**Background**

An operator of small assembly and packing machines needs a belt-driven linear module, a single level axis that carries tooling back and forth. It runs the machines itself and pays for their repairs, so wear must be adjustable on the spot with hand tools. The machines' guards keep hands away.

**Goals**

- Stroke 600 mm, payload 15 kg, speed 1500 mm/s.
- Full speed with full load within 250 mm of travel.
- Repeatability ±0.05 mm.
- A wrong target from the controller must not drive the load into an end at full speed.
- Belt tension and guide play can be reset with the module on its bed.
- Other strokes in 100 mm steps, changing only parts that are cut to length.

**Constraints**

- Volume: 400 a year, made to order.
- Length: at most 250 mm more than the stroke. Height from bed to table top: at most 55 mm. Width: at most 90 mm, leads and drive excepted. The drive may reach 175 mm sideways from the centreline and hang past the bed's edge.
- The load may overhang the table along the travel.
- Mass: at most 5 kg with motor.
- Motor: the operator's stock servo, 200 V, 200 W, 3000 rpm rated and 5000 rpm at most. Its face is 60 mm square with a 50 mm pilot, four M5 on a 70 mm circle and a keyed shaft 14 x 30 mm.
- Bed: flat, with M5 screws from below on one line at 130 mm pitch.
- Tooling plates: four M5 at 68 x 60 mm and two 4 mm dowels 60 mm apart across the travel.
- Dry indoor air with some dust and fibre.
- Manufacturing cost aim: €650 without the servo.

The maker is a mid-sized machine builder with sheet metal, welding, machining, grinding and assembly departments. It has regular suppliers of castings, forgings, extrusions, plastics, rubber, coatings and drive components.

---

## What 15 kg at 1500 mm/s asks for

With about 0.5 kg of carriage, 15.5 kg moves. Reaching 1.5 m/s in 250 mm takes 1.5²/(2 x 0.25) = 4.5 m/s², or 70 N before friction. Stopping is harder than starting, so the peak pull sizes belt, bearings and guide.

The table must be the highest thing over the beam, or an overhanging load would hit the ends.

## Choices that set the layout

| Question | Chosen | Rejected, and why |
|---|---|---|
| Motor to pulley | 3:1 planetary stage | Direct drive: at the rated torque, 0.64 Nm / 11.94 mm = 54 N, so full speed takes about 325 mm |
| Motor position | Sideways at one end | In line: a 71 mm motor on a module already 220 mm longer than its stroke breaks the 250 mm limit |
| Guide | Grooved rollers on two 6 mm shafts held in the beam | Ground rail and ball carriage: kilonewtons of capacity for under 200 N a roller, plus a machined seat along every beam. The cost aim decides |
| Belt tensioning | At the carriage | Sliding idler: a second kind of housing and extra length |
| End housings | One milled body for both ends | Die casting: tooling for only 800 a year, and the bores still need machining |

## From the servo to the belt

A 15-tooth HTD 5M pulley moves the carriage 75 mm a turn. With 3:1, 1500 mm/s is 1200 rpm at the pulley and 3600 rpm at the motor, under its 5000.

- **Rated pull:** the motor gives about 0.53 Nm at that speed. 0.53 x 3 x 0.95 / 0.01194 m is about 125 N.
- **Acceleration:** with rotor inertia the drive sees about 16.8 kg, so 125 N gives full speed in about 150 mm before friction. I allow 200 mm.
- **Peak pull:** the drive's torque limit is 1.33 Nm, which gives 318 N and stops the load at 318 / 16.8 = 18.9 m/s². The reducer then carries 4.0 Nm of its 6 Nm.
- **Pretension:** 385 N. Even if the whole peak pull came off one run, 67 N would remain, so the belt stays taut.

The belt is 20 mm wide, steel-corded polyurethane. Its upper run lies in a trough on the beam and its return run passes through the beam.

Peak load on the idler is 2 x (385 + 318) = 1406 N, or 703 N on each 10 x 22 x 6 mm bearing. That is within the usual static rating of about 1.27 kN. The belt pulls both housings against the beam's ends, so their four M4 screws don't carry belt tension.

## Bearings in line without a split housing

Each housing is a fork with cheeks 27.6 mm apart. One bore runs through one cheek to a lip in the other and seats both bearings, so they line up from a single pass. The 27 mm pulley goes in between the cheeks and its shaft follows from the side. A snap ring closes the bore with 0.2 mm of end play. At the drive end the motor adapter centres in the same bore.

The adapter holds the reducer inside it, which keeps the drive short. A window reaches the clamp screw on the motor shaft and the set screw on the pulley shaft.

## Carrying the load on four rollers

The rollers are 17 mm across, 43 mm apart along the travel and 54 mm across it. For 15 kg centred 25 mm above the table, a halt at peak pull (15 x 18.9 = 284 N, 40 mm above the belt) tips the carriage with about 11.4 Nm. The two leading rollers then each see 11.4 / 0.043 / 2 + 150 / 4 = 170 N along their axes.

Two rollers sit on fixed pins. The other two have eccentric bushes with 0.6 mm of throw, turned and locked from above and from the flank. Oiled felts wipe the shafts.

## Tensioning from the end of the beam

Each belt end is squeezed between a holder and a toothed clamp. An M3 screw draws the holder up to 2.5 mm toward a rib in the carriage, and two M4 screws lock it. It can also start 0.5 mm further out, so both ends together give more than one 5 mm tooth pitch. With nose cap and bumper off, a straight driver reaches the screw through the housing.

## Keeping a wrong target away from the ends

At each end a slow-down sensor is covered over the last 75 mm and holds the drive to 300 mm/s toward that end. Braking takes (1.5² − 0.3²) / (2 x 18.9) = 57 mm, plus 7.5 mm for a 5 ms delay. A limit sensor trips 1 mm past the stroke. The bumpers stand 3.5 mm past the stroke, so after a trip at 300 mm/s the carriage can still touch one at low speed.

The four sensors have short leads with M8 plugs. The motor has separate power and encoder leads. No cable moves with the carriage.

## Materials and processes at 400 a year

| Pieces | Material | Process and what it asks |
|---|---|---|
| Profile | 6063-T6 | Extruded; slots, trough and belt passage in one constant section |
| Guide shafts | Hardened shaft steel | Bought ground, cut; beam lips rolled over them |
| Housing bodies and caps, carriage, belt holders | 6061-T6 | Milled, anodised; rounded inside corners |
| Motor adapter | 6061-T6 | Turned, then milled |
| Belt clamps | 7075-T6 | Milled; stronger alloy for the thin ear roots |
| Pulleys | 6061-T6 | Turned from hobbed pulley bar |
| Pulley flanges | 6061-T6 | Turned, pressed on |
| Drive shaft | C45 | Turned, keyways milled, ground |
| Idler axle | Stainless 303 | Turned, ground |
| Roller pins | 42CrMo4 | Turned from heat-treated bar |
| Bushes, shims | Stainless 303 | Turned |
| Bumpers | TPU | Moulded; barbs strip from the mould |
| Wiper caps | Acetal | Moulded, 1° draft |
| Felts | Felt | Die cut |
| Sensor brackets, flag | DC01 | Laser cut, bent, zinc plated |

Bought parts are the servo, reducer, belt, bearings, track rollers, sensors, keys, rings, nuts and screws.

## Building and repairing it

Shafts go into the beam first, then the nuts. The carriage slides on with its rollers and is set free of play. Housings, bearings and pulleys follow, then the belt, caps and bumpers, and last the drive and sensors.

Belt tension and roller play are reset on the bed, with the tooling plate off. Changing a roller means freeing the belt, taking out the idler pulley, which covers its housing's screws, then the housing, and sliding the carriage out.

## Check against the brief

| Target | Verdict |
|---|---|
| 600 mm stroke | Met: 607 mm between bumpers |
| 15 kg, 1500 mm/s | Speed met: 3600 of the motor's 5000 rpm. Load not shown, even centred over the table and at most 25 mm above it: the rollers' 170 N, with about 100 N of preload, and the belt teeth's 318 N have to be checked against the makers' ratings before release |
| Full speed within 250 mm | Met by calculation: about 200 mm |
| ±0.05 mm | To be tested. The reducer's 8 arcmin is 0.03 mm at the belt and the pulley grooves add play, so positions should be approached from one side |
| No full-speed run into an end | To be tested: 65 mm needed, 75 mm given |
| Reset on the bed | Met, with the tooling plate off |
| Strokes in 100 mm steps | Met from 200 mm up: only beam, shafts and belt change length. At 100 mm the two slow-down sensors' brackets would overlap, so that stroke needs its slow-down zone cut from 75 to 60 mm. That is enough there, as the full load can reach only about 1.2 m/s in the 40 mm before the zone |
| Length, stroke + 250 mm | Met: stroke + 226 mm, as the motor stands 6 mm past the housing's tip |
| Height 55 mm, width 90 mm | Met: 48 mm and 80 mm |
| Drive within 175 mm | Met: 154 mm |
| Overhanging load | Not shown for the rollers: each 10 mm that the load's centre lies off the table's middle adds 1.5 Nm, and the permissible distance has to be worked out. In height the load clears the bumpers by 3 mm and the motor adapter's tube by only 1 mm. The brief's overhang is along the travel, so a load as wide as the table reaches 76 / 2 = 38 mm from the centreline. A wider one must end within 74 mm of it on the motor's side, where the motor flange stands 3 mm above the table |
| 5 kg | Met: 4.3 kg, estimated |
| Servo, bed and tooling interfaces | Met: 50 mm pilot, M5 on 70 mm and a keyed 14 mm clamp; M5 nuts at 130 mm; M5 at 68 x 60 mm and 4 mm dowels 60 mm apart |
| Dust and fibre | To be tested: the shafts are wiped, but belt and shafts are uncovered |
| €650 | Not costed; parts and work have to be priced before release. Rollers on plain shafts, one housing for both ends and pulley bar serve it |

Limits, and what stays open:

- Loads centred more than 25 mm above the table, or off its middle, need a lower torque limit and speed. That falls short of the brief, so the operator has to say where its loads are centred.
- The bumpers can't take a full-speed hit of 0.5 x 15.5 x 1.5² = 17 J, as after a power cut near an end. This hazard is unsolved: the machine needs its own shock absorbers, and the operator has yet to agree to them.
- Once a holder is drawn inward, the bumper first meets only the 3 mm of carriage plate above it. Whether it then still stops the load from 300 mm/s within its 5 mm of give must be calculated.
- Over the last 75 mm toward each end the carriage runs at 300 mm/s at most, so full speed is open only to the middle of the stroke. I still need to ask whether the operator's cycles allow this.
- There is no brake, so the rating is for a level beam.

design.py (build123d, millimetres) builds the pieces and their assembly, and ends with product, the parts list, where each made piece names the folder of its shop programs. Part 1 of 2:

FILE: design.py
"""Belt-driven linear module, 45 mm class: 600 mm stroke, 15 kg, 1500 mm/s, 75 mm a pulley turn, 25 mm a motor turn.

X runs along the beam away from the motor, Y across it, Z up. Heights are measured from the profile's underside.
"""
import math

from build123d import *


# Metric screws; every screw and both fixed roller pins go in with medium thread locker
PITCH = {3: 0.5, 4: 0.7, 5: 0.8}
TAP_DRILL = {3: 2.5, 4: 3.3, 5: 4.2}
CLEARANCE = {3: 3.4, 4: 4.5, 5: 5.5}
CAP_HEAD = {3: (5.5, 2.5), 4: (7, 3), 5: (8.5, 4)}  # ISO 4762: head, key
BUTTON_HEAD = {3: (5.7, 1.65, 2)}  # ISO 7380: head, height, key
SUNK_HEAD_D = 6.72  # ISO 10642 M3
DRILL_PAST = 1.3  # drilled beyond a thread's end
LEAD_IN = 0.3

# Profile and guide shafts
STROKE = 600
PROFILE_L, PROFILE_W, PROFILE_H = STROKE + 120, 45, 33
SHOULDER_Z, SHOULDER_R, NECK_W, EDGE_R = 21, 1.5, 35, 0.5
TROUGH_W, TROUGH_Z = 24, 27
PASSAGE_W, PASSAGE_H, PASSAGE_Z = 23, 7, 10  # the belt's return run
SIDE_SLOT_Z, SIDE_SLOT_MOUTH, SIDE_SLOT_LIP, SIDE_SLOT_W, SIDE_SLOT_DEPTH = 12, 4.5, 1.5, 7.5, 8
FOOT_SLOT_MOUTH, FOOT_SLOT_LIP, FOOT_SLOT_W, FOOT_SLOT_DEPTH = 6.2, 1.8, 10.4, 5  # slot 6, for M5 T-slot nuts
VOIDS = [(-14, 3.25, 14, 3.5), (14, 3.25, 14, 3.5), (0, 23.5, 11, 4)]  # y, z, width, height
END_SCREWS = [(-9.5, 23), (-4, 17.5), (4, 17.5), (9.5, 23)]  # y, z
END_THREAD = 12
GUIDE_D, GUIDE_Y, GUIDE_Z = 6, 16.5, 28.5
LIP_OPEN = 0.3  # as extruded; each shaft slides into its groove, and the lip is rolled down on it
GUIDE_OUT, GUIDE_SOCKET = 4.5, 5  # the shaft ends locate the housings
SOCKET_D, SOCKET_FLOAT = 6.1, 1  # one socket is round; the other is a slot that takes up the extrusion's tolerance
GUIDE_L = PROFILE_L + 2 * GUIDE_OUT
FOOT_NUTS, FOOT_NUT_PITCH = 6, 130

# Belt and pulleys: HTD 5M, 15 teeth
BELT_W, BELT_PITCH, BELT_BACK, BELT_TOOTH_H, BELT_TOOTH_D = 20, 5, 1.7, 2.06, 3.05
TEETH, PULLEY_D, PULLEY_W, PULLEY_L = 15, 22.73, 21, 27
GROOVE_R, GROOVE_DEPTH, GROOVE_FLARE, TIP_R = 1.56, 2.16, 6, 0.45  # the HTD 5M groove of hobbed pulley bar
LEAD = TEETH * BELT_PITCH  # travel for one turn
RATED_PULL, PEAK_PULL, PRETENSION = 125, 318, 385  # N; the belt is stretched by 0.1 %, and its slack side stays taut at the peak
FLANGE_D, FLANGE_T, FLANGE_HUB_D, FLANGE_L, FLANGE_BORE = 25.5, 1, 19, 2.5, 16
FLARE_D, FLARE_DEPTH = 23.5, 0.3  # leads the belt's edge in
COLLAR_D, COLLAR_FACE_D = FLANGE_BORE + 0.05, 14  # each end of a pulley takes a flange and bears on an inner ring
BEARING_BORE, BEARING_D, BEARING_W, BEARING_RING_D = 10, 22, 6, 13.8  # 6900, sealed, clearance C3
SEAL_D, SEAL_SUNK = 19.2, 0.3
JOURNAL_D, JOURNAL_END = 10.004, 22  # 10 k5: tight in the bearings, a push fit in the pulleys' H7 bores
WAIST_D, WAIST_L, GRUB_L, GRUB_ANGLE = 9.4, 4, 4, 4 * 360 / TEETH  # a set screw in one groove bears on the shaft's waist
RING_GROOVE_D, RING_GROOVE_W, RING_T = 9.6, 1.1, 1  # DIN 471 for a 10 mm shaft
BORE_RING_D, BORE_RING_WIDE, BORE_RING_GAP = 22.7, 1.75, 4  # snap ring SB 22, without lugs
KEY_W, KEY_DEPTH, PULLEY_KEY_L, KEY_L, KEY_AT = 3, 1.8, 20, 12, 31  # DIN 6885 A 3 x 3, for the pulley and the reducer
KEYWAY_TO = BEARING_BORE / 2 + 1.4
DRIVE_END = 38.5
HUB_D, HUB_T, HUB_CENTRE_D = 13.5, 2.5, 4  # the idler axle's head

# End housings; x from the profile's end
AXIS_X, AXIS_Z = 26, 21
HOUSING_L, HOUSING_W, HOUSING_H, HOUSING_R = 50, PROFILE_W, 40, 2
SPLIT_X = 30  # the nose cap seats here, between the body's cheeks
PULLEY_PLAY = 0.3  # at each cheek, so that the pulley slides in between them
ROOM_X, ROOM_W, ROOM_D, ROOM_R = 8, PULLEY_L + 2 * PULLEY_PLAY, 28, 4.2  # the pulley's room
WINDOW_W, WINDOW_H, WINDOW_R = 24, 6, 2.2  # the belt's ways through the floor
WINDOW_ZS = [AXIS_Z + side * (ROOM_D - WINDOW_H) / 2 for side in (-1, 1)]
SEAT_W = PULLEY_L + 2 * BEARING_W
SEAT_PLAY = 0.2  # along the axis, so that lip and snap ring don't pinch the bearings
LIP_D, CHEEK_PCD, CHEEK_THREAD = 17, 34, 7.2
CHEEK_HOLES = [(AXIS_X + CHEEK_PCD / 2 * math.cos(math.radians(a)), AXIS_Z + CHEEK_PCD / 2 * math.sin(math.radians(a))) for a in (0, 120, 240)]
NUT_GATE_L, NUT_GATE_H, NUT_GATE_DEPTH, NUT_GATE_R = 10, 8, 6, 1.6  # lets nuts into the side slots
BOSS_L, BOSS_W, BOSS_Z, BOSS_R, BOSS_BLEND = 20, 27, 45, 4, 1.5
CAP_SEAT_X, CAP_NOTCH, CAP_THREAD = 33, 7, 6
CAP_SCREWS = [(y, z) for z in (CAP_NOTCH / 2, HOUSING_H - CAP_NOTCH / 2) for y in (-18, 18)]
CAP_PLAY, CAP_HOLLOW_X, CAP_HOLLOW_R, CAP_RELIEF = 0.1, 40.5, 8.5, 4
CAP_W, CAP_HOLLOW_H = ROOM_W - 2 * CAP_PLAY, HOUSING_H - 2 * (CAP_NOTCH - CAP_PLAY)
NOSE_H, NOSE_R = 14, 3
RIB_GROOVE_X, RIB_GROOVE_W, RIB_GROOVE_DEPTH, RIB_GROOVE_YS = 25.5, 4, 2, (-8, 0, 8)
DRIVER_HOLE_D = 3.4  # lets a straight 2.5 mm blade through to the tension screw
BUMPER_IN, BUMPER_OUT, BUMPER_W, BUMPER_H, BUMPER_BACK_R, BUMPER_FRONT_R = 17, 9, 21, 7.5, 2.5, 4
BUMPER_Z = BOSS_Z - BUMPER_H
BUMPER_PEGS, BUMPER_PEG_D, BUMPER_PEG_L = [(12, -5.5), (12, 5.5)], 3, 2
BARB_X, BARB_L, BARB_H, BARB_OUT = 1, 9, 1.8, 0.6  # one on each flank of the bumper
UNDERCUT_L, UNDERCUT_W, UNDERCUT_H, UNDERCUT_R = BUMPER_IN - 1, BUMPER_W + 2 * BARB_OUT + 0.4, BARB_H + 0.2, 5.5  # takes the barbs

# Motor adapter, reducer and motor; z from the housing's cheek
ADAPTER_L, ADAPTER_D, ADAPTER_FLATS, ADAPTER_FLANGE_T = 60, 54, 52, 8
ADAPTER_BORE, ADAPTER_FLOOR = 45, 14  # the reducer's seat
SPIGOT_D, SPIGOT_L, SPIGOT_BORE = BEARING_D - 0.03, 1.5, 19  # centres in the bearings' bore
ADAPTER_SINK_D, ADAPTER_SEAT = 7.5, 4
SCALLOP_X, SCALLOP_L = 24, 16.5  # clears a wiper cap while the bumper gives
ACCESS_L, ACCESS_W, ACCESS_R, ACCESS_AT = 38, 26, 5, 26.5
ACCESS_FLOOR, ACCESS_HOLE_D = 17, 4
MOTOR_W, MOTOR_R, MOTOR_PCD, MOTOR_PILOT_D, MOTOR_PILOT_L = 60, 5, 70, 50, 3  # the 60 mm servo face
MOTOR_SHAFT_D, MOTOR_SHAFT_L, MOTOR_KEY_W, MOTOR_KEY_L, MOTOR_KEY_AT = 14, 30, 5, 16, 16
MOTOR_FLANGE_T, MOTOR_CASE_L, MOTOR_COVER_L, MOTOR_RELIEF, MOTOR_RELIEF_R = 8, 51, 19, 10.5, 3
MOTOR_HOLES = [(MOTOR_PCD / 2 * math.cos(math.radians(a)), MOTOR_PCD / 2 * math.sin(math.radians(a))) for a in (45, 135, 225, 315)]
COVER_REAR_H, COVER_BOSS_D, COVER_PAD_W, COVER_PAD_L, COVER_RIB_D = 54, 47, 18, 18, 5
ROTOR_D, ROTOR_L, ROTOR_AT = 30, 30, 12
PLUG_L, PLUG_Y = 22, -60
OUTLET_W, OUTLET_H, OUTLET_X, OUTLET_AT = 12, 9, 10, 38  # lead outlets under the motor
RATIO, REDUCER_L, REDUCER_WALL, REDUCER_PCD, GEAR_ROOM_D = 3, 20, 3, 39, 33  # one planetary stage
REDUCER_HOLES = [(REDUCER_PCD / 2 * math.cos(math.radians(a)), REDUCER_PCD / 2 * math.sin(math.radians(a))) for a in (60, 180, 300)]
OUTPUT_D, OUTPUT_AT, OUTPUT_SCREW_AT, SUN_D, GEARS_AT, GEARS_L = 18, 2, 10.5, 17, 20.5, 7
INPUT_D, COUPLING_D, COUPLING_AT, COUPLING_L = 20, 30, 35, 13  # the sun's hub and its clamp on the motor shaft
COUPLING_SCREW = (4, 10, COUPLING_AT + COUPLING_L / 2)

# Carriage; x from its middle
CARRIAGE_X = -30
CARRIAGE_L, CARRIAGE_W, CARRIAGE_Z, CARRIAGE_TOP, CARRIAGE_CHAMFER = 95, 76, 24, 48, 2.5
CHANNEL_W, CHANNEL_Z = 41, 42
RIB_L, RIB_W, RIB_Z = 22, 20, 34.6  # takes the tension screws
BAND_W, BAND_DEPTH = 16, 0.5
LABEL_L, LABEL_W, LABEL_R, LABEL_DEPTH = 24, 8, 3, 1
LOAD_HOLES = [(sx * x, sy * y) for x, y in ((34, 30), (10, 27)) for sx in (-1, 1) for sy in (-1, 1)]  # M5
LOAD_THREAD = 10
SMALL_HOLES = [(sx * 20, sy * 12.5) for sx in (-1, 1) for sy in (-1, 1)]  # M4, for screws that go in 5.5 at most
DOWEL_HOLES, DOWEL_D, DOWEL_DEPTH = [(0, -30), (0, 30)], 4, 8
FLANK_HOLE_ZS, FLANK_THREAD = (27, 33), 7
FLAG_HOLE_XS, FLAG_HOLE_Z = (-36, 36), 28  # in the far flank
LOCK_X, LOCK_Y, SLOT_X, SLOT_TRAVEL, SLOT_SINK_W, SLOT_SINK_DEPTH = 36, 16, 33.5, 6, 8, 4.3

# Rollers: LFR50/5-6
ROLLER_D, ROLLER_RUN_D, ROLLER_W, ROLLER_BORE, ROLLER_RING_D = 17, 15, 8, 5, 9
PRELOAD = 0.01  # about 100 N a roller: the eccentrics are turned until the play is gone and a finger can still stop a roller
ROLLER_X, ROLLER_Y, ROLLER_Z = 21.5, GUIDE_Y + (GUIDE_D + ROLLER_RUN_D) / 2 - PRELOAD, GUIDE_Z - ROLLER_W / 2
SHIM_D, SHIM_T, SHIM_BORE = 12, 1.5, 5.1  # spans a bush's bore, so that the pin clamps the carriage between shim and collar
NEST_D, NEST_Z = 19.5, ROLLER_Z + ROLLER_W + SHIM_T
PIN_HEAD_D, PIN_HEAD_H, PIN_D, PIN_L, PIN_TIP = 8, 4, 4.98, 22, 0.5
PIN_SEAT = 4.5  # so much of the plain shank stands in a reamed hole; the thread takes no bending
PIN_PLAIN = ROLLER_W + SHIM_T + PIN_SEAT
PIN_KEY, PIN_TIP_KEY, PIN_SOCKET = 3, 2.5, 2.5
NUT_HEX, NUT_H = 8, 2.5  # ISO 4035 M5
THROW = 0.6  # of the eccentric bushes, which stand in the middle of their range
BUSH_BORE, BUSH_D, BUSH_L, BUSH_COLLAR_D, BUSH_COLLAR_T, BUSH_HEX, BUSH_HEX_H = 9, 8.97, 5.7, 12, 1, 10, 2
BUSH_TOP = BUSH_COLLAR_T + BUSH_HEX_H
RECESS_D, RECESS_Z = 15, 40
FIXED_PINS = [(side * ROLLER_X, -ROLLER_Y) for side in (-1, 1)]
BUSHES = [(side * ROLLER_X, ROLLER_Y) for side in (-1, 1)]
ROLLERS = FIXED_PINS + [(x + THROW, y) for x, y in BUSHES]
SET_SCREW_Z = (NEST_Z + RECESS_Z) / 2

# Belt holders and clamps; x from the holder's middle
HOLDER_X, HOLDER_L, HOLDER_W, HOLDER_T = 28.5, 30, 40.6, 8
HOLDER_Z = CHANNEL_Z - HOLDER_T  # each holder can go 2.5 toward the rib and 0.5 outward: together more than one tooth of the belt
HOLDER_NOSE = (CARRIAGE_L - HOLDER_L) / 2 - HOLDER_X  # fills the channel's mouth, so that the bumper is met over its whole height
TENSION_Z, TENSION_SINK_D = 37.6, 5.8
CLAMP_Z, CLAMP_W, CLAMP_T = 28, 22.8, 4.4
CLAMP_TEETH, CLAMP_GROOVE_W, CLAMP_GROOVE_DEPTH, CLAMP_GROOVE_R = 6, 3.2, 2.2, 1.1
NOTCH_H, NOTCH_R = 5, 2.2
EAR_L, EAR_SPAN, EAR_GAP, EAR_Z, EAR_R, EAR_SCREW_Y = 18, 38, BELT_W + 0.4, 5.6, 2.5, 15
EAR_X, EAR_END = (EAR_L - HOLDER_L) / 2, EAR_L - HOLDER_L / 2  # the belt pulls the ears' ends against the notches' walls
EAR_TOP = HOLDER_Z + NOTCH_H - CLAMP_Z  # the ears seat on the holder with the belt's back squeezed by 0.1
CLAMP_GROOVE_XS = [(k - (CLAMP_TEETH - 1) / 2) * BELT_PITCH for k in range(CLAMP_TEETH)]

# Wiper caps; x outward from the guide shaft's axis, y up from it, z off the carriage's end
WIPER_CAP_T, WIPER_CAP_H, WIPER_CAP_R, WIPER_WALL, WIPER_ROOM, DRAFT = 6, 19, 2, 1.5, 4.2, 1
WIPER_X0, WIPER_X1, WIPER_Y0 = CHANNEL_W / 2 - GUIDE_Y, CARRIAGE_W / 2 - GUIDE_Y, CARRIAGE_Z - GUIDE_Z
WIPER_STEP_X, WIPER_STEP_Z = HOUSING_W / 2 + 0.5 - GUIDE_Y, 4  # passes the housing's corner, so that the bumper can give by 5
WIPER_SCREW, WIPER_BOSS_D, WIPER_THREAD = (13, 8.7), 6, 7
WIPER_PEG, WIPER_PEG_D, WIPER_PEG_L = (16.5, 0.5), 2.5, 2
FELT_X0, FELT_X1, FELT_W, FELT_T, FELT_PRESS = 1.5, 11.5, 6, 5, 1

# A slow-down and a limit sensor for each end, behind the beam
BRACKET_L, BRACKET_W, BRACKET_H, BRACKET_T, BRACKET_Z, BRACKET_HOLE_XS = 40, 15, 16.5, 3, 0.5, (-15, 15)
SENSOR_L, SENSOR_W, SENSOR_H, SENSOR_SEAT, SENSOR_Y, SENSOR_EYE = 23, 8, 7.4, 3, 10.2, 8
SENSOR_GAP, OVERRUN, SLOW_ZONE = 1.2, 1, 75  # the limits trip so far past the stroke's ends, the slow-down sensors so far before them
FLAG_L, FLAG_W, FLAG_H, FLAG_T = 84, 11, 21, 2  # it covers a slow-down sensor all the way into the bumper
FLAG_Z = BRACKET_Z + BRACKET_T + SENSOR_H + SENSOR_GAP
SENSOR_XS = sorted(end * ((STROKE + FLAG_L) / 2 + past - SENSOR_EYE) for end in (-1, 1) for past in (-SLOW_ZONE, OVERRUN))
LEAD_D, LEAD_RUN, SENSOR_PLUG_D, SENSOR_PLUG_L = 2.5, 45, 9, 30

FOOT_Z = MOTOR_W / 2 + OUTLET_H - AXIS_Z  # the profile's underside above the motor's lowest point
TRAVEL = PROFILE_L / 2 - BUMPER_OUT - CARRIAGE_L / 2  # from the middle to either bumper
ON_BASE = (Align.CENTER, Align.CENTER, Align.MIN)
HANGING = (Align.CENTER, Align.CENTER, Align.MAX)


def facing(point, way):
    """A place at point whose z looks along way."""
    return Plane(origin=point, z_dir=way).location


def thread_hole(size, depth):
    """A blind tapped hole below z = 0, with the tap drill's run-on."""
    with BuildPart() as hole:
        Cylinder(size / 2, depth, align=HANGING)
        Cylinder(TAP_DRILL[size] / 2, depth + DRILL_PAST, align=HANGING)
    return hole.part


def turned(points):
    """A round body about z from its outline of (diameter, z) points."""
    with BuildPart() as body:
        with BuildSketch(Plane.XZ):
            Polygon(*[(d / 2, z) for d, z in points], align=None)
        revolve(axis=Axis.Z)
    return body.part


# ---------------------------------------------------------------- beam

def profile_section(lift=0):
    """With lift, the lips over the guide shafts stand open."""
    with BuildSketch() as section:
        Rectangle(PROFILE_W, SHOULDER_Z, align=(Align.CENTER, Align.MIN))
        fillet(section.vertices().group_by(Axis.Y)[-1], SHOULDER_R)
        Rectangle(NECK_W, PROFILE_H + lift, align=(Align.CENTER, Align.MIN))
        with Locations((0, TROUGH_Z)):
            Rectangle(TROUGH_W, PROFILE_H, align=(Align.CENTER, Align.MIN), mode=Mode.SUBTRACT)
        with Locations((-PROFILE_W / 2, SIDE_SLOT_Z), (PROFILE_W / 2, SIDE_SLOT_Z)):
            Rectangle(2 * SIDE_SLOT_DEPTH, SIDE_SLOT_MOUTH, mode=Mode.SUBTRACT)
        with Locations(*[(side * (PROFILE_W - SIDE_SLOT_LIP - SIDE_SLOT_DEPTH) / 2, SIDE_SLOT_Z) for side in (-1, 1)]):
            Rectangle(SIDE_SLOT_DEPTH - SIDE_SLOT_LIP, SIDE_SLOT_W, mode=Mode.SUBTRACT)
        Rectangle(FOOT_SLOT_MOUTH, 2 * FOOT_SLOT_DEPTH, mode=Mode.SUBTRACT)
        with Locations((0, FOOT_SLOT_LIP)):
            Rectangle(FOOT_SLOT_W, FOOT_SLOT_DEPTH - FOOT_SLOT_LIP, align=(Align.CENTER, Align.MIN), mode=Mode.SUBTRACT)
        on_shoulder = lambda v: abs(v.X) > NECK_W / 2 + 1 and v.Y > SHOULDER_Z - 2 * SHOULDER_R
        fillet([v for v in section.vertices() if not on_shoulder(v)], EDGE_R)
        with Locations((-GUIDE_Y, GUIDE_Z + lift / 2), (GUIDE_Y, GUIDE_Z + lift / 2)):
            Circle((GUIDE_D + lift) / 2, mode=Mode.SUBTRACT)
        for y, z, width, height in [(0, PASSAGE_Z, PASSAGE_W, PASSAGE_H), *VOIDS]:
            with Locations((y, z)):
                RectangleRounded(width, height, 1, mode=Mode.SUBTRACT)
    return section.sketch


def make_profile(lift=0):
    section, thread = profile_section(lift), thread_hole(4, END_THREAD)
    with BuildPart() as profile:
        extrude(Plane.YZ * section, amount=PROFILE_L / 2, both=True)
        with Locations(*[facing((end * PROFILE_L / 2, y, z), (end, 0, 0)) for end in (-1, 1) for y, z in END_SCREWS]):
            add(thread, mode=Mode.SUBTRACT)
    return profile.part


def make_guide_shaft():
    with BuildPart() as shaft:
        Cylinder(GUIDE_D / 2, GUIDE_L)
        chamfer(shaft.edges().filter_by(GeomType.CIRCLE), LEAD_IN)
    return shaft.part


# ---------------------------------------------------------------- end housings

def housing_section():
    with BuildSketch() as section:
        Rectangle(HOUSING_W, HOUSING_H, align=(Align.CENTER, Align.MIN))
        fillet(section.vertices().group_by(Axis.Y)[-1], HOUSING_R)
    return section.sketch


def cheek_places(holes):
    return [facing((x, side * HOUSING_W / 2, z), (0, side, 0)) for x, z in holes for side in (-1, 1)]


def nose_outline(sunk=0, start=SPLIT_X):
    """The nose seen from the side, as (x, z): two 45 degree slopes to a flat tip. With sunk, the floor of its grooves."""
    low, high = AXIS_Z - NOSE_H / 2, AXIS_Z + NOSE_H / 2
    return [(start, sunk), (HOUSING_L - low - sunk, sunk), (HOUSING_L, low + sunk), (HOUSING_L, high - sunk),
            (HOUSING_L - (HOUSING_H - high) - sunk, HOUSING_H - sunk), (start, HOUSING_H - sunk)]


def housing_outside(start):
    """The outer shape that body and cap share, from x = start to the tip."""
    section = housing_section()
    with BuildPart() as outside:
        with BuildSketch(Plane.XZ) as side:
            Polygon(*nose_outline(start=start), align=None)
            fillet([v for v in side.vertices() if v.X > SPLIT_X + 1], NOSE_R)
        extrude(amount=HOUSING_W / 2, both=True)
        extrude(Plane.YZ * section, amount=HOUSING_L + 1, mode=Mode.INTERSECT)
    return outside.part


def make_housing_body():
    """A fork whose two cheeks hold both bearings and the motor adapter."""
    outside, cheek_thread, cap_thread = housing_outside(0), thread_hole(4, CHEEK_THREAD), thread_hole(3, CAP_THREAD)
    with BuildPart() as body:
        add(outside)
        # Only the cheeks reach past the cap's seat
        with BuildSketch(Plane.YZ.offset(SPLIT_X)):
            with Locations((0, HOUSING_H / 2)):
                Rectangle(HOUSING_W, HOUSING_H)
                Rectangle(HOUSING_W, HOUSING_H - 2 * CAP_NOTCH, mode=Mode.SUBTRACT)
                Rectangle(ROOM_W, HOUSING_H)
        extrude(amount=HOUSING_L, mode=Mode.SUBTRACT)
        # Boss with the bumper's pocket
        with BuildSketch(Plane.XY.offset(HOUSING_H)) as boss:
            Rectangle(BOSS_L, BOSS_W, align=(Align.MIN, Align.CENTER))
            fillet(boss.vertices().group_by(Axis.X)[-1], BOSS_R)
        extrude(amount=BOSS_Z - HOUSING_H)
        foot = body.edges().filter_by_position(Axis.Z, HOUSING_H - 0.01, HOUSING_H + 0.01)
        fillet([e for e in foot if 1 < e.center().X < BOSS_L + 1 and abs(e.center().Y) < BOSS_W / 2 + 1], BOSS_BLEND)
        with BuildSketch(Plane.XY.offset(BUMPER_Z)) as pocket:
            Rectangle(BUMPER_IN, BUMPER_W, align=(Align.MIN, Align.CENTER))
            fillet(pocket.vertices().group_by(Axis.X)[-1], BUMPER_BACK_R)
        extrude(amount=BUMPER_H, mode=Mode.SUBTRACT)
        with BuildSketch(Plane.XY.offset(BUMPER_Z)) as undercut:
            Rectangle(UNDERCUT_L, UNDERCUT_W, align=(Align.MIN, Align.CENTER))
            fillet(undercut.vertices().group_by(Axis.X)[-1], UNDERCUT_R)
        extrude(amount=UNDERCUT_H, mode=Mode.SUBTRACT)
        with Locations(*[(x, y, BUMPER_Z) for x, y in BUMPER_PEGS]):
            Hole(BUMPER_PEG_D / 2, 2 * BUMPER_PEG_L)
        # The nose's grooves run out on the deck; the driver's hole opens into the middle one
        with BuildSketch(Plane.XY.offset(HOUSING_H)):
            with Locations(*[(SPLIT_X, y) for y in RIB_GROOVE_YS]):
                SlotOverall(2 * (SPLIT_X - RIB_GROOVE_X), RIB_GROOVE_W)
        extrude(amount=-RIB_GROOVE_DEPTH, mode=Mode.SUBTRACT)
        with Locations(facing((SPLIT_X, 0, TENSION_Z), (1, 0, 0))):
            Hole(DRIVER_HOLE_D / 2)
        # Pulley room, belt windows, screw holes and the sockets of the guide shafts
        with BuildSketch(Plane.YZ.offset(ROOM_X)):
            with Locations((0, AXIS_Z)):
                RectangleRounded(ROOM_W, ROOM_D, ROOM_R)
        extrude(amount=SPLIT_X, mode=Mode.SUBTRACT)
        with BuildSketch(Plane.YZ):
            with Locations(*[(0, z) for z in WINDOW_ZS]):
                RectangleRounded(WINDOW_W, WINDOW_H, WINDOW_R)
            with Locations(*END_SCREWS):
                Circle(CLEARANCE[4] / 2)
        extrude(amount=ROOM_X, mode=Mode.SUBTRACT)
        with BuildSketch(Plane.YZ):
            with Locations((-GUIDE_Y, GUIDE_Z)):
                Circle(SOCKET_D / 2)
            with Locations((GUIDE_Y, GUIDE_Z)):
                SlotCenterToCenter(SOCKET_FLOAT, SOCKET_D)
        extrude(amount=GUIDE_SOCKET, mode=Mode.SUBTRACT)
        # One H7 bore for both bearings, through one cheek down to a lip in the other, and the snap ring's groove
        with Locations(facing((AXIS_X, HOUSING_W / 2, AXIS_Z), (0, 1, 0))):
            CounterBoreHole(LIP_D / 2, BEARING_D / 2, (HOUSING_W + SEAT_W + SEAT_PLAY) / 2)
            Cone(BEARING_D / 2, BEARING_D / 2 + LEAD_IN, LEAD_IN, align=HANGING, mode=Mode.SUBTRACT)
        with Locations(facing((AXIS_X, (SEAT_W + SEAT_PLAY) / 2, AXIS_Z), (0, 1, 0))):
            Cylinder(BORE_RING_D / 2, RING_GROOVE_W, align=ON_BASE, mode=Mode.SUBTRACT)
        # Gates for the side slots' nuts
        for side in (-1, 1):
            with BuildSketch(Plane.XZ.offset(side * HOUSING_W / 2)):
                with Locations((0, SIDE_SLOT_Z)):
                    RectangleRounded(2 * NUT_GATE_L, NUT_GATE_H, NUT_GATE_R)
            extrude(amount=-side * NUT_GATE_DEPTH, mode=Mode.SUBTRACT)
        with Locations(*cheek_places(CHEEK_HOLES[1:])):
            add(cheek_thread, mode=Mode.SUBTRACT)
        with Locations(cheek_places(CHEEK_HOLES)[0]):
            Hole(4 / 2)
        with Locations(*[facing((SPLIT_X, y, z), (1, 0, 0)) for y, z in CAP_SCREWS]):
            add(cap_thread, mode=Mode.SUBTRACT)
    return body.part


def make_housing_cap():
    """A ribbed guard over the pulley. It slides in between the body's cheeks, which locate it, and is screwed down by four ears."""
    outside = housing_outside(SPLIT_X)
    with BuildPart() as cap:
        add(outside)
        # Grooves between the ribs
        with BuildSketch(*[Plane.XZ.offset(y) for y in RIB_GROOVE_YS]):
            with Locations((SPLIT_X, 0)):
                Rectangle(HOUSING_L - SPLIT_X, HOUSING_H, align=Align.MIN)
            Polygon(*nose_outline(RIB_GROOVE_DEPTH), align=None, mode=Mode.SUBTRACT)
        extrude(amount=RIB_GROOVE_W / 2, both=True, mode=Mode.SUBTRACT)
        # Both flanks are cut back to the ears
        with Locations(*[(CAP_SEAT_X, side * (CAP_W + HOUSING_W) / 2) for side in (-1, 1)]):
            Box(HOUSING_L, HOUSING_W, HOUSING_H, align=(Align.MIN, Align.CENTER, Align.MIN), mode=Mode.SUBTRACT)
        with Locations(*[facing((CAP_SEAT_X, y, z), (1, 0, 0)) for y, z in CAP_SCREWS]):
            Hole(CLEARANCE[3] / 2)
        # Hollow for the pulley, and a relief over the belt
        with BuildSketch(Plane.XZ):
            with Locations((SPLIT_X, HOUSING_H / 2)):
                RectangleRounded(2 * (CAP_HOLLOW_X - SPLIT_X), CAP_HOLLOW_H, CAP_HOLLOW_R)
        extrude(amount=HOUSING_W, both=True, mode=Mode.SUBTRACT)
        with BuildSketch(Plane.YZ.offset(SPLIT_X)):
            with Locations((0, WINDOW_ZS[1])):
                RectangleRounded(WINDOW_W, WINDOW_H, WINDOW_R)
        extrude(amount=CAP_RELIEF, mode=Mode.SUBTRACT)
    return cap.part


def bumper_outside():
    with BuildPart() as outside:
        with BuildSketch() as plan:
            with Locations((-BUMPER_OUT, 0)):
                Rectangle(BUMPER_OUT + BUMPER_IN, BUMPER_W, align=(Align.MIN, Align.CENTER))
            fillet(plan.vertices().group_by(Axis.X)[0], BUMPER_FRONT_R)
            fillet(plan.vertices().group_by(Axis.X)[-1], BUMPER_BACK_R)
        extrude(amount=BUMPER_H, taper=DRAFT)
        with BuildSketch(Plane.YZ.offset(BARB_X)):
            root, tip = BUMPER_W / 2, BUMPER_W / 2 + BARB_OUT
            Polygon((-root, 0), (root, 0), (tip, BARB_H - 0.5), (tip, BARB_H), (-tip, BARB_H), (-tip, BARB_H - 0.5), align=None)
        extrude(amount=BARB_L)
    return outside.part


def make_bumper():
    """A solid pad of polyurethane, 90 Shore A."""
    outside = bumper_outside()
    with BuildPart() as bumper:
        add(outside)
        with Locations(*BUMPER_PEGS):
            Cylinder(BUMPER_PEG_D / 2 - 0.05, BUMPER_PEG_L, align=HANGING)
        chamfer(bumper.edges().group_by(Axis.Z)[0], LEAD_IN)
    return bumper.part


# ---------------------------------------------------------------- pulleys, about z from the belt's middle

def pulley_section():
    """Each groove has a round root and flared flanks; the tips between them are rounded."""
    flare = math.radians(GROOVE_FLARE)
    x, y = -GROOVE_R * math.sin(flare), GROOVE_R * math.cos(flare)
    mouth = y + GROOVE_R * math.tan(flare)
    with BuildSketch() as section:
        Circle(PULLEY_D / 2)
        with PolarLocations(PULLEY_D / 2 - GROOVE_DEPTH + GROOVE_R, TEETH):
            Circle(GROOVE_R, mode=Mode.SUBTRACT)
            Polygon((x, y), (x, -y), (x + GROOVE_R, -mouth), (x + GROOVE_R, mouth), align=None, mode=Mode.SUBTRACT)
        fillet([v for v in section.vertices() if math.hypot(v.X, v.Y) > PULLEY_D / 2 - 0.01], TIP_R)
    return section.sketch


def shaft_groove(diameter, width):
    return turned([(diameter, -width / 2), (JOURNAL_D + 1, -width / 2), (JOURNAL_D + 1, width / 2), (diameter, width / 2)])


def make_drive_shaft():
    groove, waist = shaft_groove(RING_GROOVE_D, RING_GROOVE_W), shaft_groove(WAIST_D, WAIST_L)
    with BuildPart() as shaft:
        with Locations((0, 0, -JOURNAL_END)):
            Cylinder(JOURNAL_D / 2, JOURNAL_END + DRIVE_END, align=ON_BASE)
        chamfer(shaft.edges().filter_by(GeomType.CIRCLE), LEAD_IN)
        add(waist, mode=Mode.SUBTRACT)
        with Locations(*[(0, 0, side * (SEAT_W + RING_GROOVE_W) / 2) for side in (-1, 1)]):
            add(groove, mode=Mode.SUBTRACT)
        with BuildSketch(Plane.YZ.offset(BEARING_BORE / 2 - KEY_DEPTH)):
            SlotOverall(PULLEY_KEY_L, KEY_W, rotation=90)
            with Locations((0, KEY_AT)):
                SlotOverall(KEY_L, KEY_W, rotation=90)
        extrude(amount=KEY_W, mode=Mode.SUBTRACT)
    return shaft.part


def make_idler_pulley():
    section, seat = pulley_section(), PULLEY_W / 2 + FLANGE_L
    collars = turned([(0, -PULLEY_L / 2), (COLLAR_FACE_D, -PULLEY_L / 2), (COLLAR_D, -seat), (COLLAR_D, seat), (COLLAR_FACE_D, PULLEY_L / 2), (0, PULLEY_L / 2)])
    with BuildPart() as pulley:
        extrude(section, amount=PULLEY_W / 2, both=True)
        add(collars)
        Hole(BEARING_BORE / 2)
        chamfer(pulley.edges(Select.LAST).filter_by(GeomType.CIRCLE), LEAD_IN)
        with Locations(Rot(Z=GRUB_ANGLE) * Rot(Y=90)):
            Cylinder(3 / 2, PULLEY_D, align=ON_BASE, mode=Mode.SUBTRACT)
    return pulley.part


def make_drive_pulley():
    """The idler pulley with a keyway."""
    plain = make_idler_pulley()
    with BuildPart() as pulley:
        add(plain)
        Box(KEYWAY_TO, KEY_W, PULLEY_L, align=(Align.MIN, Align.CENTER, Align.CENTER), mode=Mode.SUBTRACT)
    return pulley.part


def make_idler_axle():
    groove, waist = shaft_groove(RING_GROOVE_D, RING_GROOVE_W), shaft_groove(WAIST_D, WAIST_L)
    with BuildPart() as axle:
        with Locations((0, 0, SEAT_W / 2)):
            Cylinder(JOURNAL_D / 2, SEAT_W / 2 + JOURNAL_END, align=HANGING)
            Cylinder(HUB_D / 2, HUB_T, align=ON_BASE)
        ends = axle.edges().filter_by(GeomType.CIRCLE).sort_by(Axis.Z)
        chamfer([ends[0], ends[-1]], LEAD_IN)
        add(waist, mode=Mode.SUBTRACT)
        with Locations((0, 0, -(SEAT_W + RING_GROOVE_W) / 2)):
            add(groove, mode=Mode.SUBTRACT)
        with Locations((0, 0, SEAT_W / 2 + HUB_T)):
            Cone(0, HUB_CENTRE_D / 2, HUB_CENTRE_D / 2, align=HANGING, mode=Mode.SUBTRACT)
    return axle.part


def make_pulley_flange():
    with BuildPart() as flange:
        Cone(FLARE_D / 2, FLANGE_D / 2, FLARE_DEPTH, align=ON_BASE)
        with Locations((0, 0, FLARE_DEPTH)):
            Cylinder(FLANGE_D / 2, FLANGE_T - FLARE_DEPTH, align=ON_BASE)
        Cylinder(FLANGE_HUB_D / 2, FLANGE_L, align=ON_BASE)
        Hole(FLANGE_BORE / 2)
        chamfer(flange.edges(Select.LAST).filter_by(GeomType.CIRCLE), LEAD_IN)
    return flange.part


# ---------------------------------------------------------------- motor adapter: x toward the module's tip

def make_motor_adapter():
    with BuildPart() as adapter:
        with BuildSketch():
            Circle(ADAPTER_D / 2)
            Rectangle(ADAPTER_D + 1, ADAPTER_FLATS, mode=Mode.INTERSECT)
        extrude(amount=ADAPTER_L)
        with BuildSketch(Plane.XY.offset(ADAPTER_L)):
            RectangleRounded(MOTOR_W, MOTOR_W, MOTOR_R)
            with Locations(*MOTOR_HOLES):
                Circle(5 / 2, mode=Mode.SUBTRACT)
        extrude(amount=-ADAPTER_FLANGE_T)
        Cylinder(SPIGOT_D / 2, SPIGOT_L, align=HANGING)
        chamfer(adapter.edges().group_by(Axis.Z)[0], LEAD_IN)
        with Locations((0, 0, ADAPTER_L)):
            Hole(MOTOR_PILOT_D / 2, MOTOR_PILOT_L + 0.5)
            chamfer(adapter.edges(Select.LAST).group_by(Axis.Z)[-1], LEAD_IN)
            Hole(ADAPTER_BORE / 2, ADAPTER_L - ADAPTER_FLOOR)
            Hole(SPIGOT_BORE / 2)
        with Locations((0, 0, ADAPTER_FLOOR)), PolarLocations(CHEEK_PCD / 2, 3):
            Hole(CLEARANCE[4] / 2, ADAPTER_FLOOR)
            Hole(ADAPTER_SINK_D / 2, ADAPTER_FLOOR - ADAPTER_SEAT)
        with Locations(*REDUCER_HOLES):
            Hole(3 / 2, ADAPTER_FLOOR)
        with BuildSketch(Plane.YZ.offset(ACCESS_FLOOR)):  # window to the reducer's clamp screw and set screw
            with Locations((0, ACCESS_AT)):
                RectangleRounded(ACCESS_W, ACCESS_L, ACCESS_R)
        extrude(amount=ADAPTER_D, mode=Mode.SUBTRACT)
        with Locations(facing((0, 0, OUTPUT_SCREW_AT), (1, 0, 0))):
            Cylinder(ACCESS_HOLE_D / 2, ACCESS_FLOOR, align=ON_BASE, mode=Mode.SUBTRACT)
        with Locations((-SCALLOP_X, 0)):
            Box(ADAPTER_D, ADAPTER_D, SCALLOP_L, align=(Align.MAX, Align.CENTER, Align.MIN), mode=Mode.SUBTRACT)
    return adapter.part


# ---------------------------------------------------------------- carriage

def wiper_points(point):
    """Where a point of the wiper caps lies on either end of the carriage, as (y, z)."""
    return [(side * (GUIDE_Y + point[0]), GUIDE_Z + point[1]) for side in (-1, 1)]


def make_carriage():
    load_thread, flank_thread, wiper_thread = thread_hole(5, LOAD_THREAD), thread_hole(3, FLANK_THREAD), thread_hole(3, WIPER_THREAD)
    top = Plane.XY.offset(CARRIAGE_TOP)
    with BuildPart() as carriage:
        with Locations((0, 0, CARRIAGE_Z)):
            Box(CARRIAGE_L, CARRIAGE_W, CARRIAGE_TOP - CARRIAGE_Z, align=ON_BASE)
        chamfer(carriage.edges().filter_by(Axis.X).group_by(Axis.Z)[-1], CARRIAGE_CHAMFER)
        # Underside: the channel over the beam, the rib in its middle, and the rollers' nests
        with Locations((0, 0, CHANNEL_Z)):
            Box(CARRIAGE_L, CHANNEL_W, CHANNEL_Z, align=HANGING, mode=Mode.SUBTRACT)
            Box(RIB_L, RIB_W, CHANNEL_Z - RIB_Z, align=HANGING)
        with BuildSketch(Plane.XY.offset(NEST_Z)):
            with Locations((-ROLLER_X, 0), (ROLLER_X, 0)):
                SlotCenterToCenter(2 * ROLLER_Y, NEST_D, rotation=90)
        extrude(amount=-NEST_Z, mode=Mode.SUBTRACT)
        # Top: relieved band, label recess, slots of the belt holders
        with BuildSketch(top):
            Rectangle(CARRIAGE_L, BAND_W)
        extrude(amount=-BAND_DEPTH, mode=Mode.SUBTRACT)
        with BuildSketch(top):
            RectangleRounded(LABEL_L, LABEL_W, LABEL_R)
        extrude(amount=-LABEL_DEPTH, mode=Mode.SUBTRACT)
        for width, depth in ((SLOT_SINK_W, SLOT_SINK_DEPTH), (CLEARANCE[4], CARRIAGE_TOP - CHANNEL_Z)):
            with BuildSketch(top):
                with GridLocations(2 * SLOT_X, 2 * LOCK_Y, 2, 2):
                    SlotCenterToCenter(SLOT_TRAVEL, width)
            extrude(amount=-depth, mode=Mode.SUBTRACT)
        # Holes for the load, the roller pins and the eccentric bushes
        with Locations(top):
            with Locations(*LOAD_HOLES):
                add(load_thread, mode=Mode.SUBTRACT)
            with Locations(*SMALL_HOLES):
                Hole(4 / 2)
            with Locations(*DOWEL_HOLES):
                Hole(DOWEL_D / 2, DOWEL_DEPTH)
            with Locations(*FIXED_PINS):
                Hole(5 / 2)
            with Locations(*BUSHES):
                CounterBoreHole(BUSH_BORE / 2, RECESS_D / 2, CARRIAGE_TOP - RECESS_Z)
        # Flanks: flag and set screws. Ends: wiper caps and tension screws
        with Locations(*[facing((0, -CARRIAGE_W / 2, z), (0, -1, 0)) for z in FLANK_HOLE_ZS],
                       *[facing((x, CARRIAGE_W / 2, FLAG_HOLE_Z), (0, 1, 0)) for x in FLAG_HOLE_XS]):
            add(flank_thread, mode=Mode.SUBTRACT)
        with Locations(*[facing((x, y, SET_SCREW_Z), (0, 1, 0)) for x, y in BUSHES]):
            Cylinder(3 / 2, CARRIAGE_W / 2, align=ON_BASE, mode=Mode.SUBTRACT)
        for end in (-1, 1):
            with Locations(*[facing((end * CARRIAGE_L / 2, y, z), (end, 0, 0)) for y, z in wiper_points(WIPER_SCREW)]):
                add(wiper_thread, mode=Mode.SUBTRACT)
            with Locations(*[facing((end * CARRIAGE_L / 2, y, z), (end, 0, 0)) for y, z in wiper_points(WIPER_PEG)]):
                Hole(WIPER_PEG_D / 2, WIPER_PEG_L + 1)
        with Locations(facing((0, 0, TENSION_Z), (1, 0, 0))):
            Cylinder(3 / 2, RIB_L, mode=Mode.SUBTRACT)
    return carriage.part


def make_roller_pin():
    """A fitted screw: plain through the roller and into its seat, M5 beyond. A second socket in the tip holds it from above."""
    with BuildPart() as pin:
        Cylinder(PIN_HEAD_D / 2, PIN_HEAD_H, align=ON_BASE)
        Cylinder(PIN_D / 2, PIN_L, align=HANGING)
        chamfer(pin.edges().sort_by(Axis.Z)[-1], LEAD_IN)
        chamfer(pin.edges().sort_by(Axis.Z)[0], PIN_TIP)
        for end, key in ((facing((0, 0, PIN_HEAD_H), (0, 0, 1)), PIN_KEY), (facing((0, 0, -PIN_L), (0, 0, -1)), PIN_TIP_KEY)):
            with BuildSketch(end):
                RegularPolygon(key / 2, 6, major_radius=False)
            extrude(amount=-PIN_SOCKET, mode=Mode.SUBTRACT)
            with Locations(end):
                Hole(key / 2 + 0.05, PIN_SOCKET + 0.5)
    return pin.part


def make_eccentric_bush():
    with BuildPart() as bush:
        Cylinder(BUSH_D / 2, BUSH_L, align=HANGING)
        chamfer(bush.edges().sort_by(Axis.Z)[0], LEAD_IN)
        Cylinder(BUSH_COLLAR_D / 2, BUSH_COLLAR_T, align=ON_BASE)
        with BuildSketch(Plane.XY.offset(BUSH_COLLAR_T)):
            RegularPolygon(BUSH_HEX / 2, 6, major_radius=False)
        extrude(amount=BUSH_HEX_H)
        with Locations((THROW, 0)):
            Hole(ROLLER_BORE / 2)
    return bush.part


def make_roller_shim():
    with BuildPart() as shim:
        Cylinder(SHIM_D / 2, SHIM_T, align=ON_BASE)
        Hole(SHIM_BORE / 2)
    return shim.part


def make_belt_holder():
    with BuildPart() as holder:
        with Locations((HOLDER_NOSE / 2, 0)):
            Box(HOLDER_L + HOLDER_NOSE, HOLDER_W, HOLDER_T, align=ON_BASE)
        with BuildSketch():  # notches for the clamp's ears
            with Locations((-HOLDER_L / 2, -HOLDER_W / 2), (-HOLDER_L / 2, HOLDER_W / 2)):
                RectangleRounded(2 * EAR_L, HOLDER_W - BELT_W, NOTCH_R)
        extrude(amount=NOTCH_H, mode=Mode.SUBTRACT)
        with Locations(*[(EAR_X, side * EAR_SCREW_Y, HOLDER_T) for side in (-1, 1)]):
            CounterSinkHole(CLEARANCE[3] / 2, SUNK_HEAD_D / 2, counter_sink_angle=90)
        with Locations(*[(LOCK_X - HOLDER_X, side * LOCK_Y) for side in (-1, 1)]):
            Hole(4 / 2)
        with Locations(facing((HOLDER_L / 2 + HOLDER_NOSE, 0, TENSION_Z - HOLDER_Z), (1, 0, 0))):
            CounterBoreHole(CLEARANCE[3] / 2, TENSION_SINK_D / 2, HOLDER_NOSE)
    return holder.part


def make_belt_clamp():
    """A toothed plate under the belt; two ears reach up past the belt's edges to the holder."""
    with BuildPart() as clamp:
        Box(HOLDER_L, CLAMP_W, CLAMP_T, align=ON_BASE)
        with BuildSketch(Plane.XY.offset(CLAMP_T)) as ears:
            with Locations((EAR_X, 0)):
                Rectangle(EAR_L, EAR_SPAN)
                Rectangle(EAR_L, EAR_GAP, mode=Mode.SUBTRACT)
            fillet(ears.vertices().sort_by_distance((EAR_END, 0))[:2], EAR_R)
        extrude(amount=EAR_TOP - CLAMP_T)
        with Locations(*[(0, side * (CLAMP_W + HOLDER_W) / 2) for side in (-1, 1)]):
            Box(HOLDER_L, HOLDER_W, EAR_Z, align=ON_BASE, mode=Mode.SUBTRACT)
        with Locations(*[(EAR_X, side * EAR_SCREW_Y) for side in (-1, 1)]):
            Hole(3 / 2)
        with BuildSketch(Plane.XY.offset(CLAMP_T)):
            with Locations(*[(x, 0) for x in CLAMP_GROOVE_XS]):
                RectangleRounded(CLAMP_GROOVE_W, EAR_GAP, CLAMP_GROOVE_R)
        extrude(amount=-CLAMP_GROOVE_DEPTH, mode=Mode.SUBTRACT)
    return clamp.part


def wiper_cap_outside():
    """The cap's drafted outer body with its step and the screw's countersink."""
    with BuildPart() as outside:
        with BuildSketch() as plan:
            with Locations((WIPER_X0, WIPER_Y0)):
                Rectangle(WIPER_X1 - WIPER_X0, WIPER_CAP_H, align=Align.MIN)
            corners = sorted(plan.vertices(), key=lambda v: v.X + v.Y)
            fillet(corners[:-1], EDGE_R)
            fillet(max(plan.vertices(), key=lambda v: v.X + v.Y), WIPER_CAP_R)
        extrude(amount=WIPER_CAP_T, taper=DRAFT)
        with BuildSketch(Plane.XZ):
            Polygon((0, WIPER_STEP_Z), (WIPER_STEP_X, WIPER_STEP_Z), (WIPER_STEP_X + LEAD_IN, WIPER_CAP_T), (0, WIPER_CAP_T), align=None)
        extrude(amount=WIPER_CAP_H, both=True, mode=Mode.SUBTRACT)
        with Locations((*WIPER_SCREW, WIPER_CAP_T)):
            CounterSinkHole(CLEARANCE[3] / 2, SUNK_HEAD_D / 2, counter_sink_angle=90)
    return outside.part


def make_wiper_cap_right():
    outside = wiper_cap_outside()
    with BuildPart() as cap:
        add(outside)
        with BuildSketch() as room:  # hollow at the back
            with Locations((WIPER_STEP_X + WIPER_WALL, WIPER_Y0 + WIPER_WALL)):
                Rectangle(WIPER_X1 - WIPER_STEP_X - 2 * WIPER_WALL, WIPER_CAP_H - 2 * WIPER_WALL, align=Align.MIN)
            Rectangle(2 * (FELT_X1 + WIPER_WALL), FELT_W + 2 * WIPER_WALL, mode=Mode.SUBTRACT)
            fillet(room.vertices(), WIPER_WALL)
        extrude(amount=WIPER_ROOM, taper=DRAFT, mode=Mode.SUBTRACT)
        with BuildSketch():  # shallower under the step
            with Locations((WIPER_X0 + WIPER_WALL, FELT_W / 2 + WIPER_WALL + EDGE_R)):
                RectangleRounded(WIPER_STEP_X, WIPER_Y0 + WIPER_CAP_H - FELT_W / 2 - 2 * (WIPER_WALL + EDGE_R), 1, align=Align.MIN)
        extrude(amount=WIPER_STEP_Z - WIPER_WALL, taper=DRAFT, mode=Mode.SUBTRACT)
        with BuildSketch():  # the felt's pocket, open toward the guide shaft
            Rectangle(2 * FELT_X1, FELT_W)
        extrude(amount=WIPER_ROOM, taper=DRAFT, mode=Mode.SUBTRACT)
        with Locations(WIPER_SCREW):
            Cone(WIPER_BOSS_D / 2, WIPER_BOSS_D / 2 + 0.1, WIPER_ROOM, align=ON_BASE)
            Hole(CLEARANCE[3] / 2)
        with Locations((*WIPER_PEG, -WIPER_PEG_L)):
            Cone(WIPER_PEG_D / 2 - 0.1, WIPER_PEG_D / 2, WIPER_PEG_L + WIPER_ROOM, align=ON_BASE)
        chamfer(cap.edges().sort_by(Axis.Z)[0], LEAD_IN)
    return cap.part


def make_wiper_cap_left():
    right = make_wiper_cap_right()
    with BuildPart() as cap:
        add(right)
        mirror(about=Plane.YZ, mode=Mode.REPLACE)
    return cap.part


def make_wiper():
    with BuildPart() as felt:
        with Locations((FELT_X0, 0)):
            Box(FELT_X1 - FELT_X0, FELT_W, FELT_T, align=(Align.MIN, Align.CENTER, Align.MIN))
        with Locations((-FELT_PRESS, 0)):
            Hole(GUIDE_D / 2)
    return felt.part


# ---------------------------------------------------------------- sheet metal

def angle_section(width, height, sheet):
    """An angle with its outer corner at the origin, bent to a radius of one thickness."""
    with BuildSketch() as section:
        Polygon((0, 0), (width, 0), (width, sheet), (sheet, sheet), (sheet, height), (0, height), align=None)
        fillet(section.vertices().sort_by_distance((sheet, sheet))[0], sheet)
        fillet(section.vertices().sort_by_distance((0, 0))[0], 2 * sheet)
    return section.sketch


def make_sensor_bracket():
    section = angle_section(BRACKET_W, BRACKET_H, BRACKET_T)
    with BuildPart() as bracket:
        extrude(Plane.YZ * section, amount=BRACKET_L / 2, both=True)
        with Locations(*[facing((x, 0, SIDE_SLOT_Z - BRACKET_Z), (0, 1, 0)) for x in BRACKET_HOLE_XS]):
            Hole(CLEARANCE[3] / 2)
        with Locations((0, SENSOR_Y)):
            Hole(3 / 2)
    return bracket.part


def make_sensor_flag():
    section = angle_section(FLAG_W, FLAG_H, FLAG_T)
    with BuildPart() as flag:
        extrude(Plane.YZ * section, amount=FLAG_L / 2, both=True)
        with Locations(*[facing((x, 0, FLAG_HOLE_Z - FLAG_Z), (0, 1, 0)) for x in FLAG_HOLE_XS]):
            Hole(CLEARANCE[3] / 2)
    return flag.part


# ---------------------------------------------------------------- bought parts

def make_belt():
    """Open-ended belt, cut from the roll."""
    half, radius, tooth_r = PROFILE_L / 2 + AXIS_X, PULLEY_D / 2, BELT_TOOTH_D / 2
    counts = [int((half - end * CARRIAGE_X - HOLDER_X + HOLDER_L / 2) // BELT_PITCH) + 1 for end in (-1, 1)]
    span = 2 * half - BELT_PITCH
    pitches = round(span / BELT_PITCH)
    # Every tooth as (x, turn), from the carriage round the idler, back, and round the drive pulley
    teeth = [(half - k * BELT_PITCH, 0) for k in reversed(range(counts[1]))]
    teeth += [(half, 360 * k / TEETH) for k in range(1, TEETH // 2 + 1)]
    teeth += [(span * (0.5 - k / pitches), 180) for k in range(pitches + 1)]
    teeth += [(-half, 360 * k / TEETH) for k in range(TEETH // 2 + 1, TEETH)]
    teeth += [(k * BELT_PITCH - half, 0) for k in range(counts[0])]
    flank = radius - BELT_TOOTH_H + tooth_r
    tooth = [(-tooth_r, radius), (-tooth_r, flank), (0, radius - BELT_TOOTH_H), (tooth_r, flank), (tooth_r, radius)]
    points = [[Vector(*p).rotate(Axis.Z, -turn) + Vector(x, 0) for p in tooth] for x, turn in teeth]
    edges = []
    for (a, b, c, d, e), following in zip(points, points[1:] + points[:1]):
        edges += [Edge.make_line(a, b), Edge.make_three_point_arc(b, c, d), Edge.make_line(d, e), Edge.make_line(e, following[0])]
    with BuildSketch() as back:
        SlotCenterToCenter(2 * half, PULLEY_D + 2 * BELT_BACK)
    with BuildPart() as belt:
        extrude(Plane.XZ.offset(BELT_W / 2) * Face(back.wire(), [Wire(edges)]), amount=BELT_W, dir=(0, 1, 0), clean=False)
    return belt.part

def motor_section():
    """The motor's square body, relieved at the corners for its screws."""
    with BuildSketch() as section:
        Rectangle(MOTOR_W, MOTOR_W)
        with GridLocations(MOTOR_W, MOTOR_W, 2, 2):
            RectangleRounded(2 * MOTOR_RELIEF, 2 * MOTOR_RELIEF, MOTOR_RELIEF_R, mode=Mode.SUBTRACT)
        fillet([v for v in section.vertices() if max(abs(v.X), abs(v.Y)) > MOTOR_W / 2 - 0.1], 2)
    return section.sketch


def make_motor_case():
    """Flange, end shields and wound stator; z from the mounting face to the rear, y downward."""
    section = motor_section()
    with BuildPart() as case:
        extrude(section, amount=MOTOR_CASE_L)
        with BuildSketch():
            RectangleRounded(MOTOR_W, MOTOR_W, MOTOR_R)
            with Locations(*MOTOR_HOLES):
                Circle(CLEARANCE[5] / 2, mode=Mode.SUBTRACT)
        extrude(amount=MOTOR_FLANGE_T)
        Cylinder(MOTOR_PILOT_D / 2 - 0.01, MOTOR_PILOT_L, align=HANGING)
        chamfer(case.edges().sort_by(Axis.Z)[0], LEAD_IN)
        with BuildSketch(Plane.XY.offset(OUTLET_AT)):
            with Locations((-OUTLET_X, MOTOR_W / 2), (OUTLET_X, MOTOR_W / 2)):
                RectangleRounded(OUTLET_W, 2 * OUTLET_H, 3)
        extrude(amount=OUTLET_W)
        Hole(MOTOR_SHAFT_D / 2 + 0.025)
        with Locations((0, 0, ROTOR_AT - 0.1)):
            Cylinder(ROTOR_D / 2 + 0.5, ROTOR_L + 0.2, align=ON_BASE, mode=Mode.SUBTRACT)
    return case.part


def make_motor_rotor():
    with BuildPart() as rotor:
        with Locations((0, 0, -MOTOR_SHAFT_L)):
            Cylinder(MOTOR_SHAFT_D / 2, MOTOR_SHAFT_L + MOTOR_CASE_L + 4, align=ON_BASE)
        chamfer(rotor.edges().sort_by(Axis.Z)[0], 0.5)
        with Locations((0, 0, ROTOR_AT)):
            Cylinder(ROTOR_D / 2, ROTOR_L, align=ON_BASE)
        with BuildSketch(Plane.XZ):  # DIN 6885 key, 5 x 5
            with Locations((0, -MOTOR_KEY_AT)):
                SlotOverall(MOTOR_KEY_L, MOTOR_KEY_W, rotation=90)
        extrude(amount=MOTOR_SHAFT_D / 2 + 2)
    return rotor.part


def make_motor_encoder():
    with BuildPart() as encoder:
        Cylinder(36 / 2, 10, align=ON_BASE)
        Cylinder(MOTOR_SHAFT_D / 2 + 1, 5, align=ON_BASE, mode=Mode.SUBTRACT)
    return encoder.part


def make_motor_cover():
    section = motor_section()
    with BuildPart() as cover:
        extrude(section, amount=MOTOR_COVER_L)
        with GridLocations(MOTOR_W - 2 * MOTOR_RELIEF, MOTOR_W - 2 * MOTOR_RELIEF, 2, 2):  # a rib in each relieved corner
            Cylinder(COVER_RIB_D / 2, MOTOR_COVER_L, align=ON_BASE)
        with BuildSketch(Plane.YZ):  # top and underside fall away toward the rear
            Polygon((-MOTOR_W / 2, 0), (MOTOR_W / 2, 0), (COVER_REAR_H / 2, MOTOR_COVER_L), (-COVER_REAR_H / 2, MOTOR_COVER_L), align=None)
        extrude(amount=MOTOR_W, both=True, mode=Mode.INTERSECT)
        with BuildSketch(Plane.XZ) as pad:
            Rectangle(COVER_PAD_W, COVER_PAD_L, align=(Align.CENTER, Align.MIN))
            fillet(pad.vertices().group_by(Axis.Y)[-1], MOTOR_R)
        extrude(amount=MOTOR_W / 2)
        with Locations((0, 0, MOTOR_COVER_L)):
            Cone(COVER_BOSS_D / 2, COVER_BOSS_D / 2 - 1.5, 1, align=ON_BASE)
        Cylinder(COVER_BOSS_D / 2, MOTOR_COVER_L - 2, align=ON_BASE, mode=Mode.SUBTRACT)
    return cover.part


def make_plug(width, poles):
    """A keyed, latching plug on a motor lead; the lead enters at y = 0."""
    with BuildPart() as plug:
        Box(width, PLUG_L, OUTLET_H, align=(Align.CENTER, Align.MIN, Align.MIN))
        fillet(plug.edges().filter_by(Axis.Y), 1)
        with Locations((0, PLUG_L - 6, OUTLET_H)):
            Box(3.5, 12, 2, align=ON_BASE)
        with BuildSketch(Plane.XZ.offset(-PLUG_L)):
            with Locations((0, OUTLET_H / 2)), GridLocations(4, 4, poles // 2, 2):
                Rectangle(3, 3)
        extrude(amount=8, mode=Mode.SUBTRACT)
    return plug.part


def make_reducer_case():
    """The ring gear between two sealed end plates; z from the housing's cheek, as for carrier and sun."""
    with BuildPart() as case:
        with Locations((0, 0, ADAPTER_FLOOR + REDUCER_L / 2)):
            Cylinder(ADAPTER_BORE / 2 - 0.015, REDUCER_L)
            chamfer(case.edges().filter_by(GeomType.CIRCLE), LEAD_IN)
            Cylinder(GEAR_ROOM_D / 2, REDUCER_L - 2 * REDUCER_WALL, mode=Mode.SUBTRACT)
            Cylinder(INPUT_D / 2 + 0.05, REDUCER_L, align=ON_BASE, mode=Mode.SUBTRACT)
            Hole(OUTPUT_D / 2 + 0.05)
            with Locations(*REDUCER_HOLES):
                Hole(CLEARANCE[3] / 2)
    return case.part


def make_reducer_carrier():
    plate, end = ADAPTER_FLOOR + REDUCER_WALL + 0.2, GEARS_AT + GEARS_L
    body = turned([(BEARING_BORE, OUTPUT_AT), (OUTPUT_D, OUTPUT_AT), (OUTPUT_D, plate), (GEAR_ROOM_D - 0.4, plate), (GEAR_ROOM_D - 0.4, end),
                   (SUN_D + 0.4, end), (SUN_D + 0.4, GEARS_AT - 0.5), (0, GEARS_AT - 0.5), (0, plate), (BEARING_BORE, plate)])
    with BuildPart() as carrier:
        add(body)
        chamfer(carrier.edges().group_by(Axis.Z)[0], LEAD_IN)
        Box(KEY_W, KEYWAY_TO, plate, align=(Align.CENTER, Align.MAX, Align.MIN), mode=Mode.SUBTRACT)
        with Locations(facing((0, 0, OUTPUT_SCREW_AT), (1, 0, 0))):
            Cylinder(3 / 2, OUTPUT_D, align=ON_BASE, mode=Mode.SUBTRACT)
    return carrier.part


def make_reducer_sun():
    """The sun pinion on its slit clamping hub; the bore ends 1 beyond the motor's shaft."""
    neck, floor, end = GEARS_AT + GEARS_L + 0.3, ADAPTER_L - MOTOR_SHAFT_L - 1, COUPLING_AT + COUPLING_L
    body = turned([(0, GEARS_AT), (SUN_D, GEARS_AT), (SUN_D, neck), (INPUT_D, neck), (INPUT_D, COUPLING_AT), (COUPLING_D, COUPLING_AT),
                   (COUPLING_D, end), (MOTOR_SHAFT_D, end), (MOTOR_SHAFT_D, floor), (0, floor)])
    with BuildPart() as sun:
        add(body)
        chamfer(sun.edges().group_by(Axis.Z)[-1], LEAD_IN)
        with Locations((0, 0, COUPLING_AT)):
            Box(MOTOR_KEY_W, (MOTOR_SHAFT_D + MOTOR_KEY_W) / 2, COUPLING_L, align=(Align.CENTER, Align.MAX, Align.MIN), mode=Mode.SUBTRACT)
            Box(1, COUPLING_D, COUPLING_L, align=(Align.CENTER, Align.MIN, Align.MIN), mode=Mode.SUBTRACT)
            Box(COUPLING_D, COUPLING_D, 1, align=(Align.CENTER, Align.MIN, Align.MIN), mode=Mode.SUBTRACT)
        with Locations(facing(COUPLING_SCREW, (1, 0, 0))):
            Cylinder(3, COUPLING_D, align=ON_BASE, mode=Mode.SUBTRACT)
            Hole(CLEARANCE[3] / 2, COUPLING_SCREW[0])
            Hole(3 / 2)
    return sun.part


def make_ring(bore, diameter, width):
    with BuildPart() as ring:
        Cylinder(diameter / 2, width, align=ON_BASE)
        Hole(bore / 2)
        chamfer(ring.edges().filter_by(GeomType.CIRCLE), 0.2)
    return ring.part


def make_outer_ring():
    """A bearing's outer ring with its balls and seals."""
    plain = make_ring(BEARING_RING_D + 0.05, BEARING_D, BEARING_W)
    with BuildPart() as ring:
        add(plain)
        with Locations((0, 0, 0), (0, 0, BEARING_W)):
            Cylinder(SEAL_D / 2, 2 * SEAL_SUNK, mode=Mode.SUBTRACT)
    return ring.part
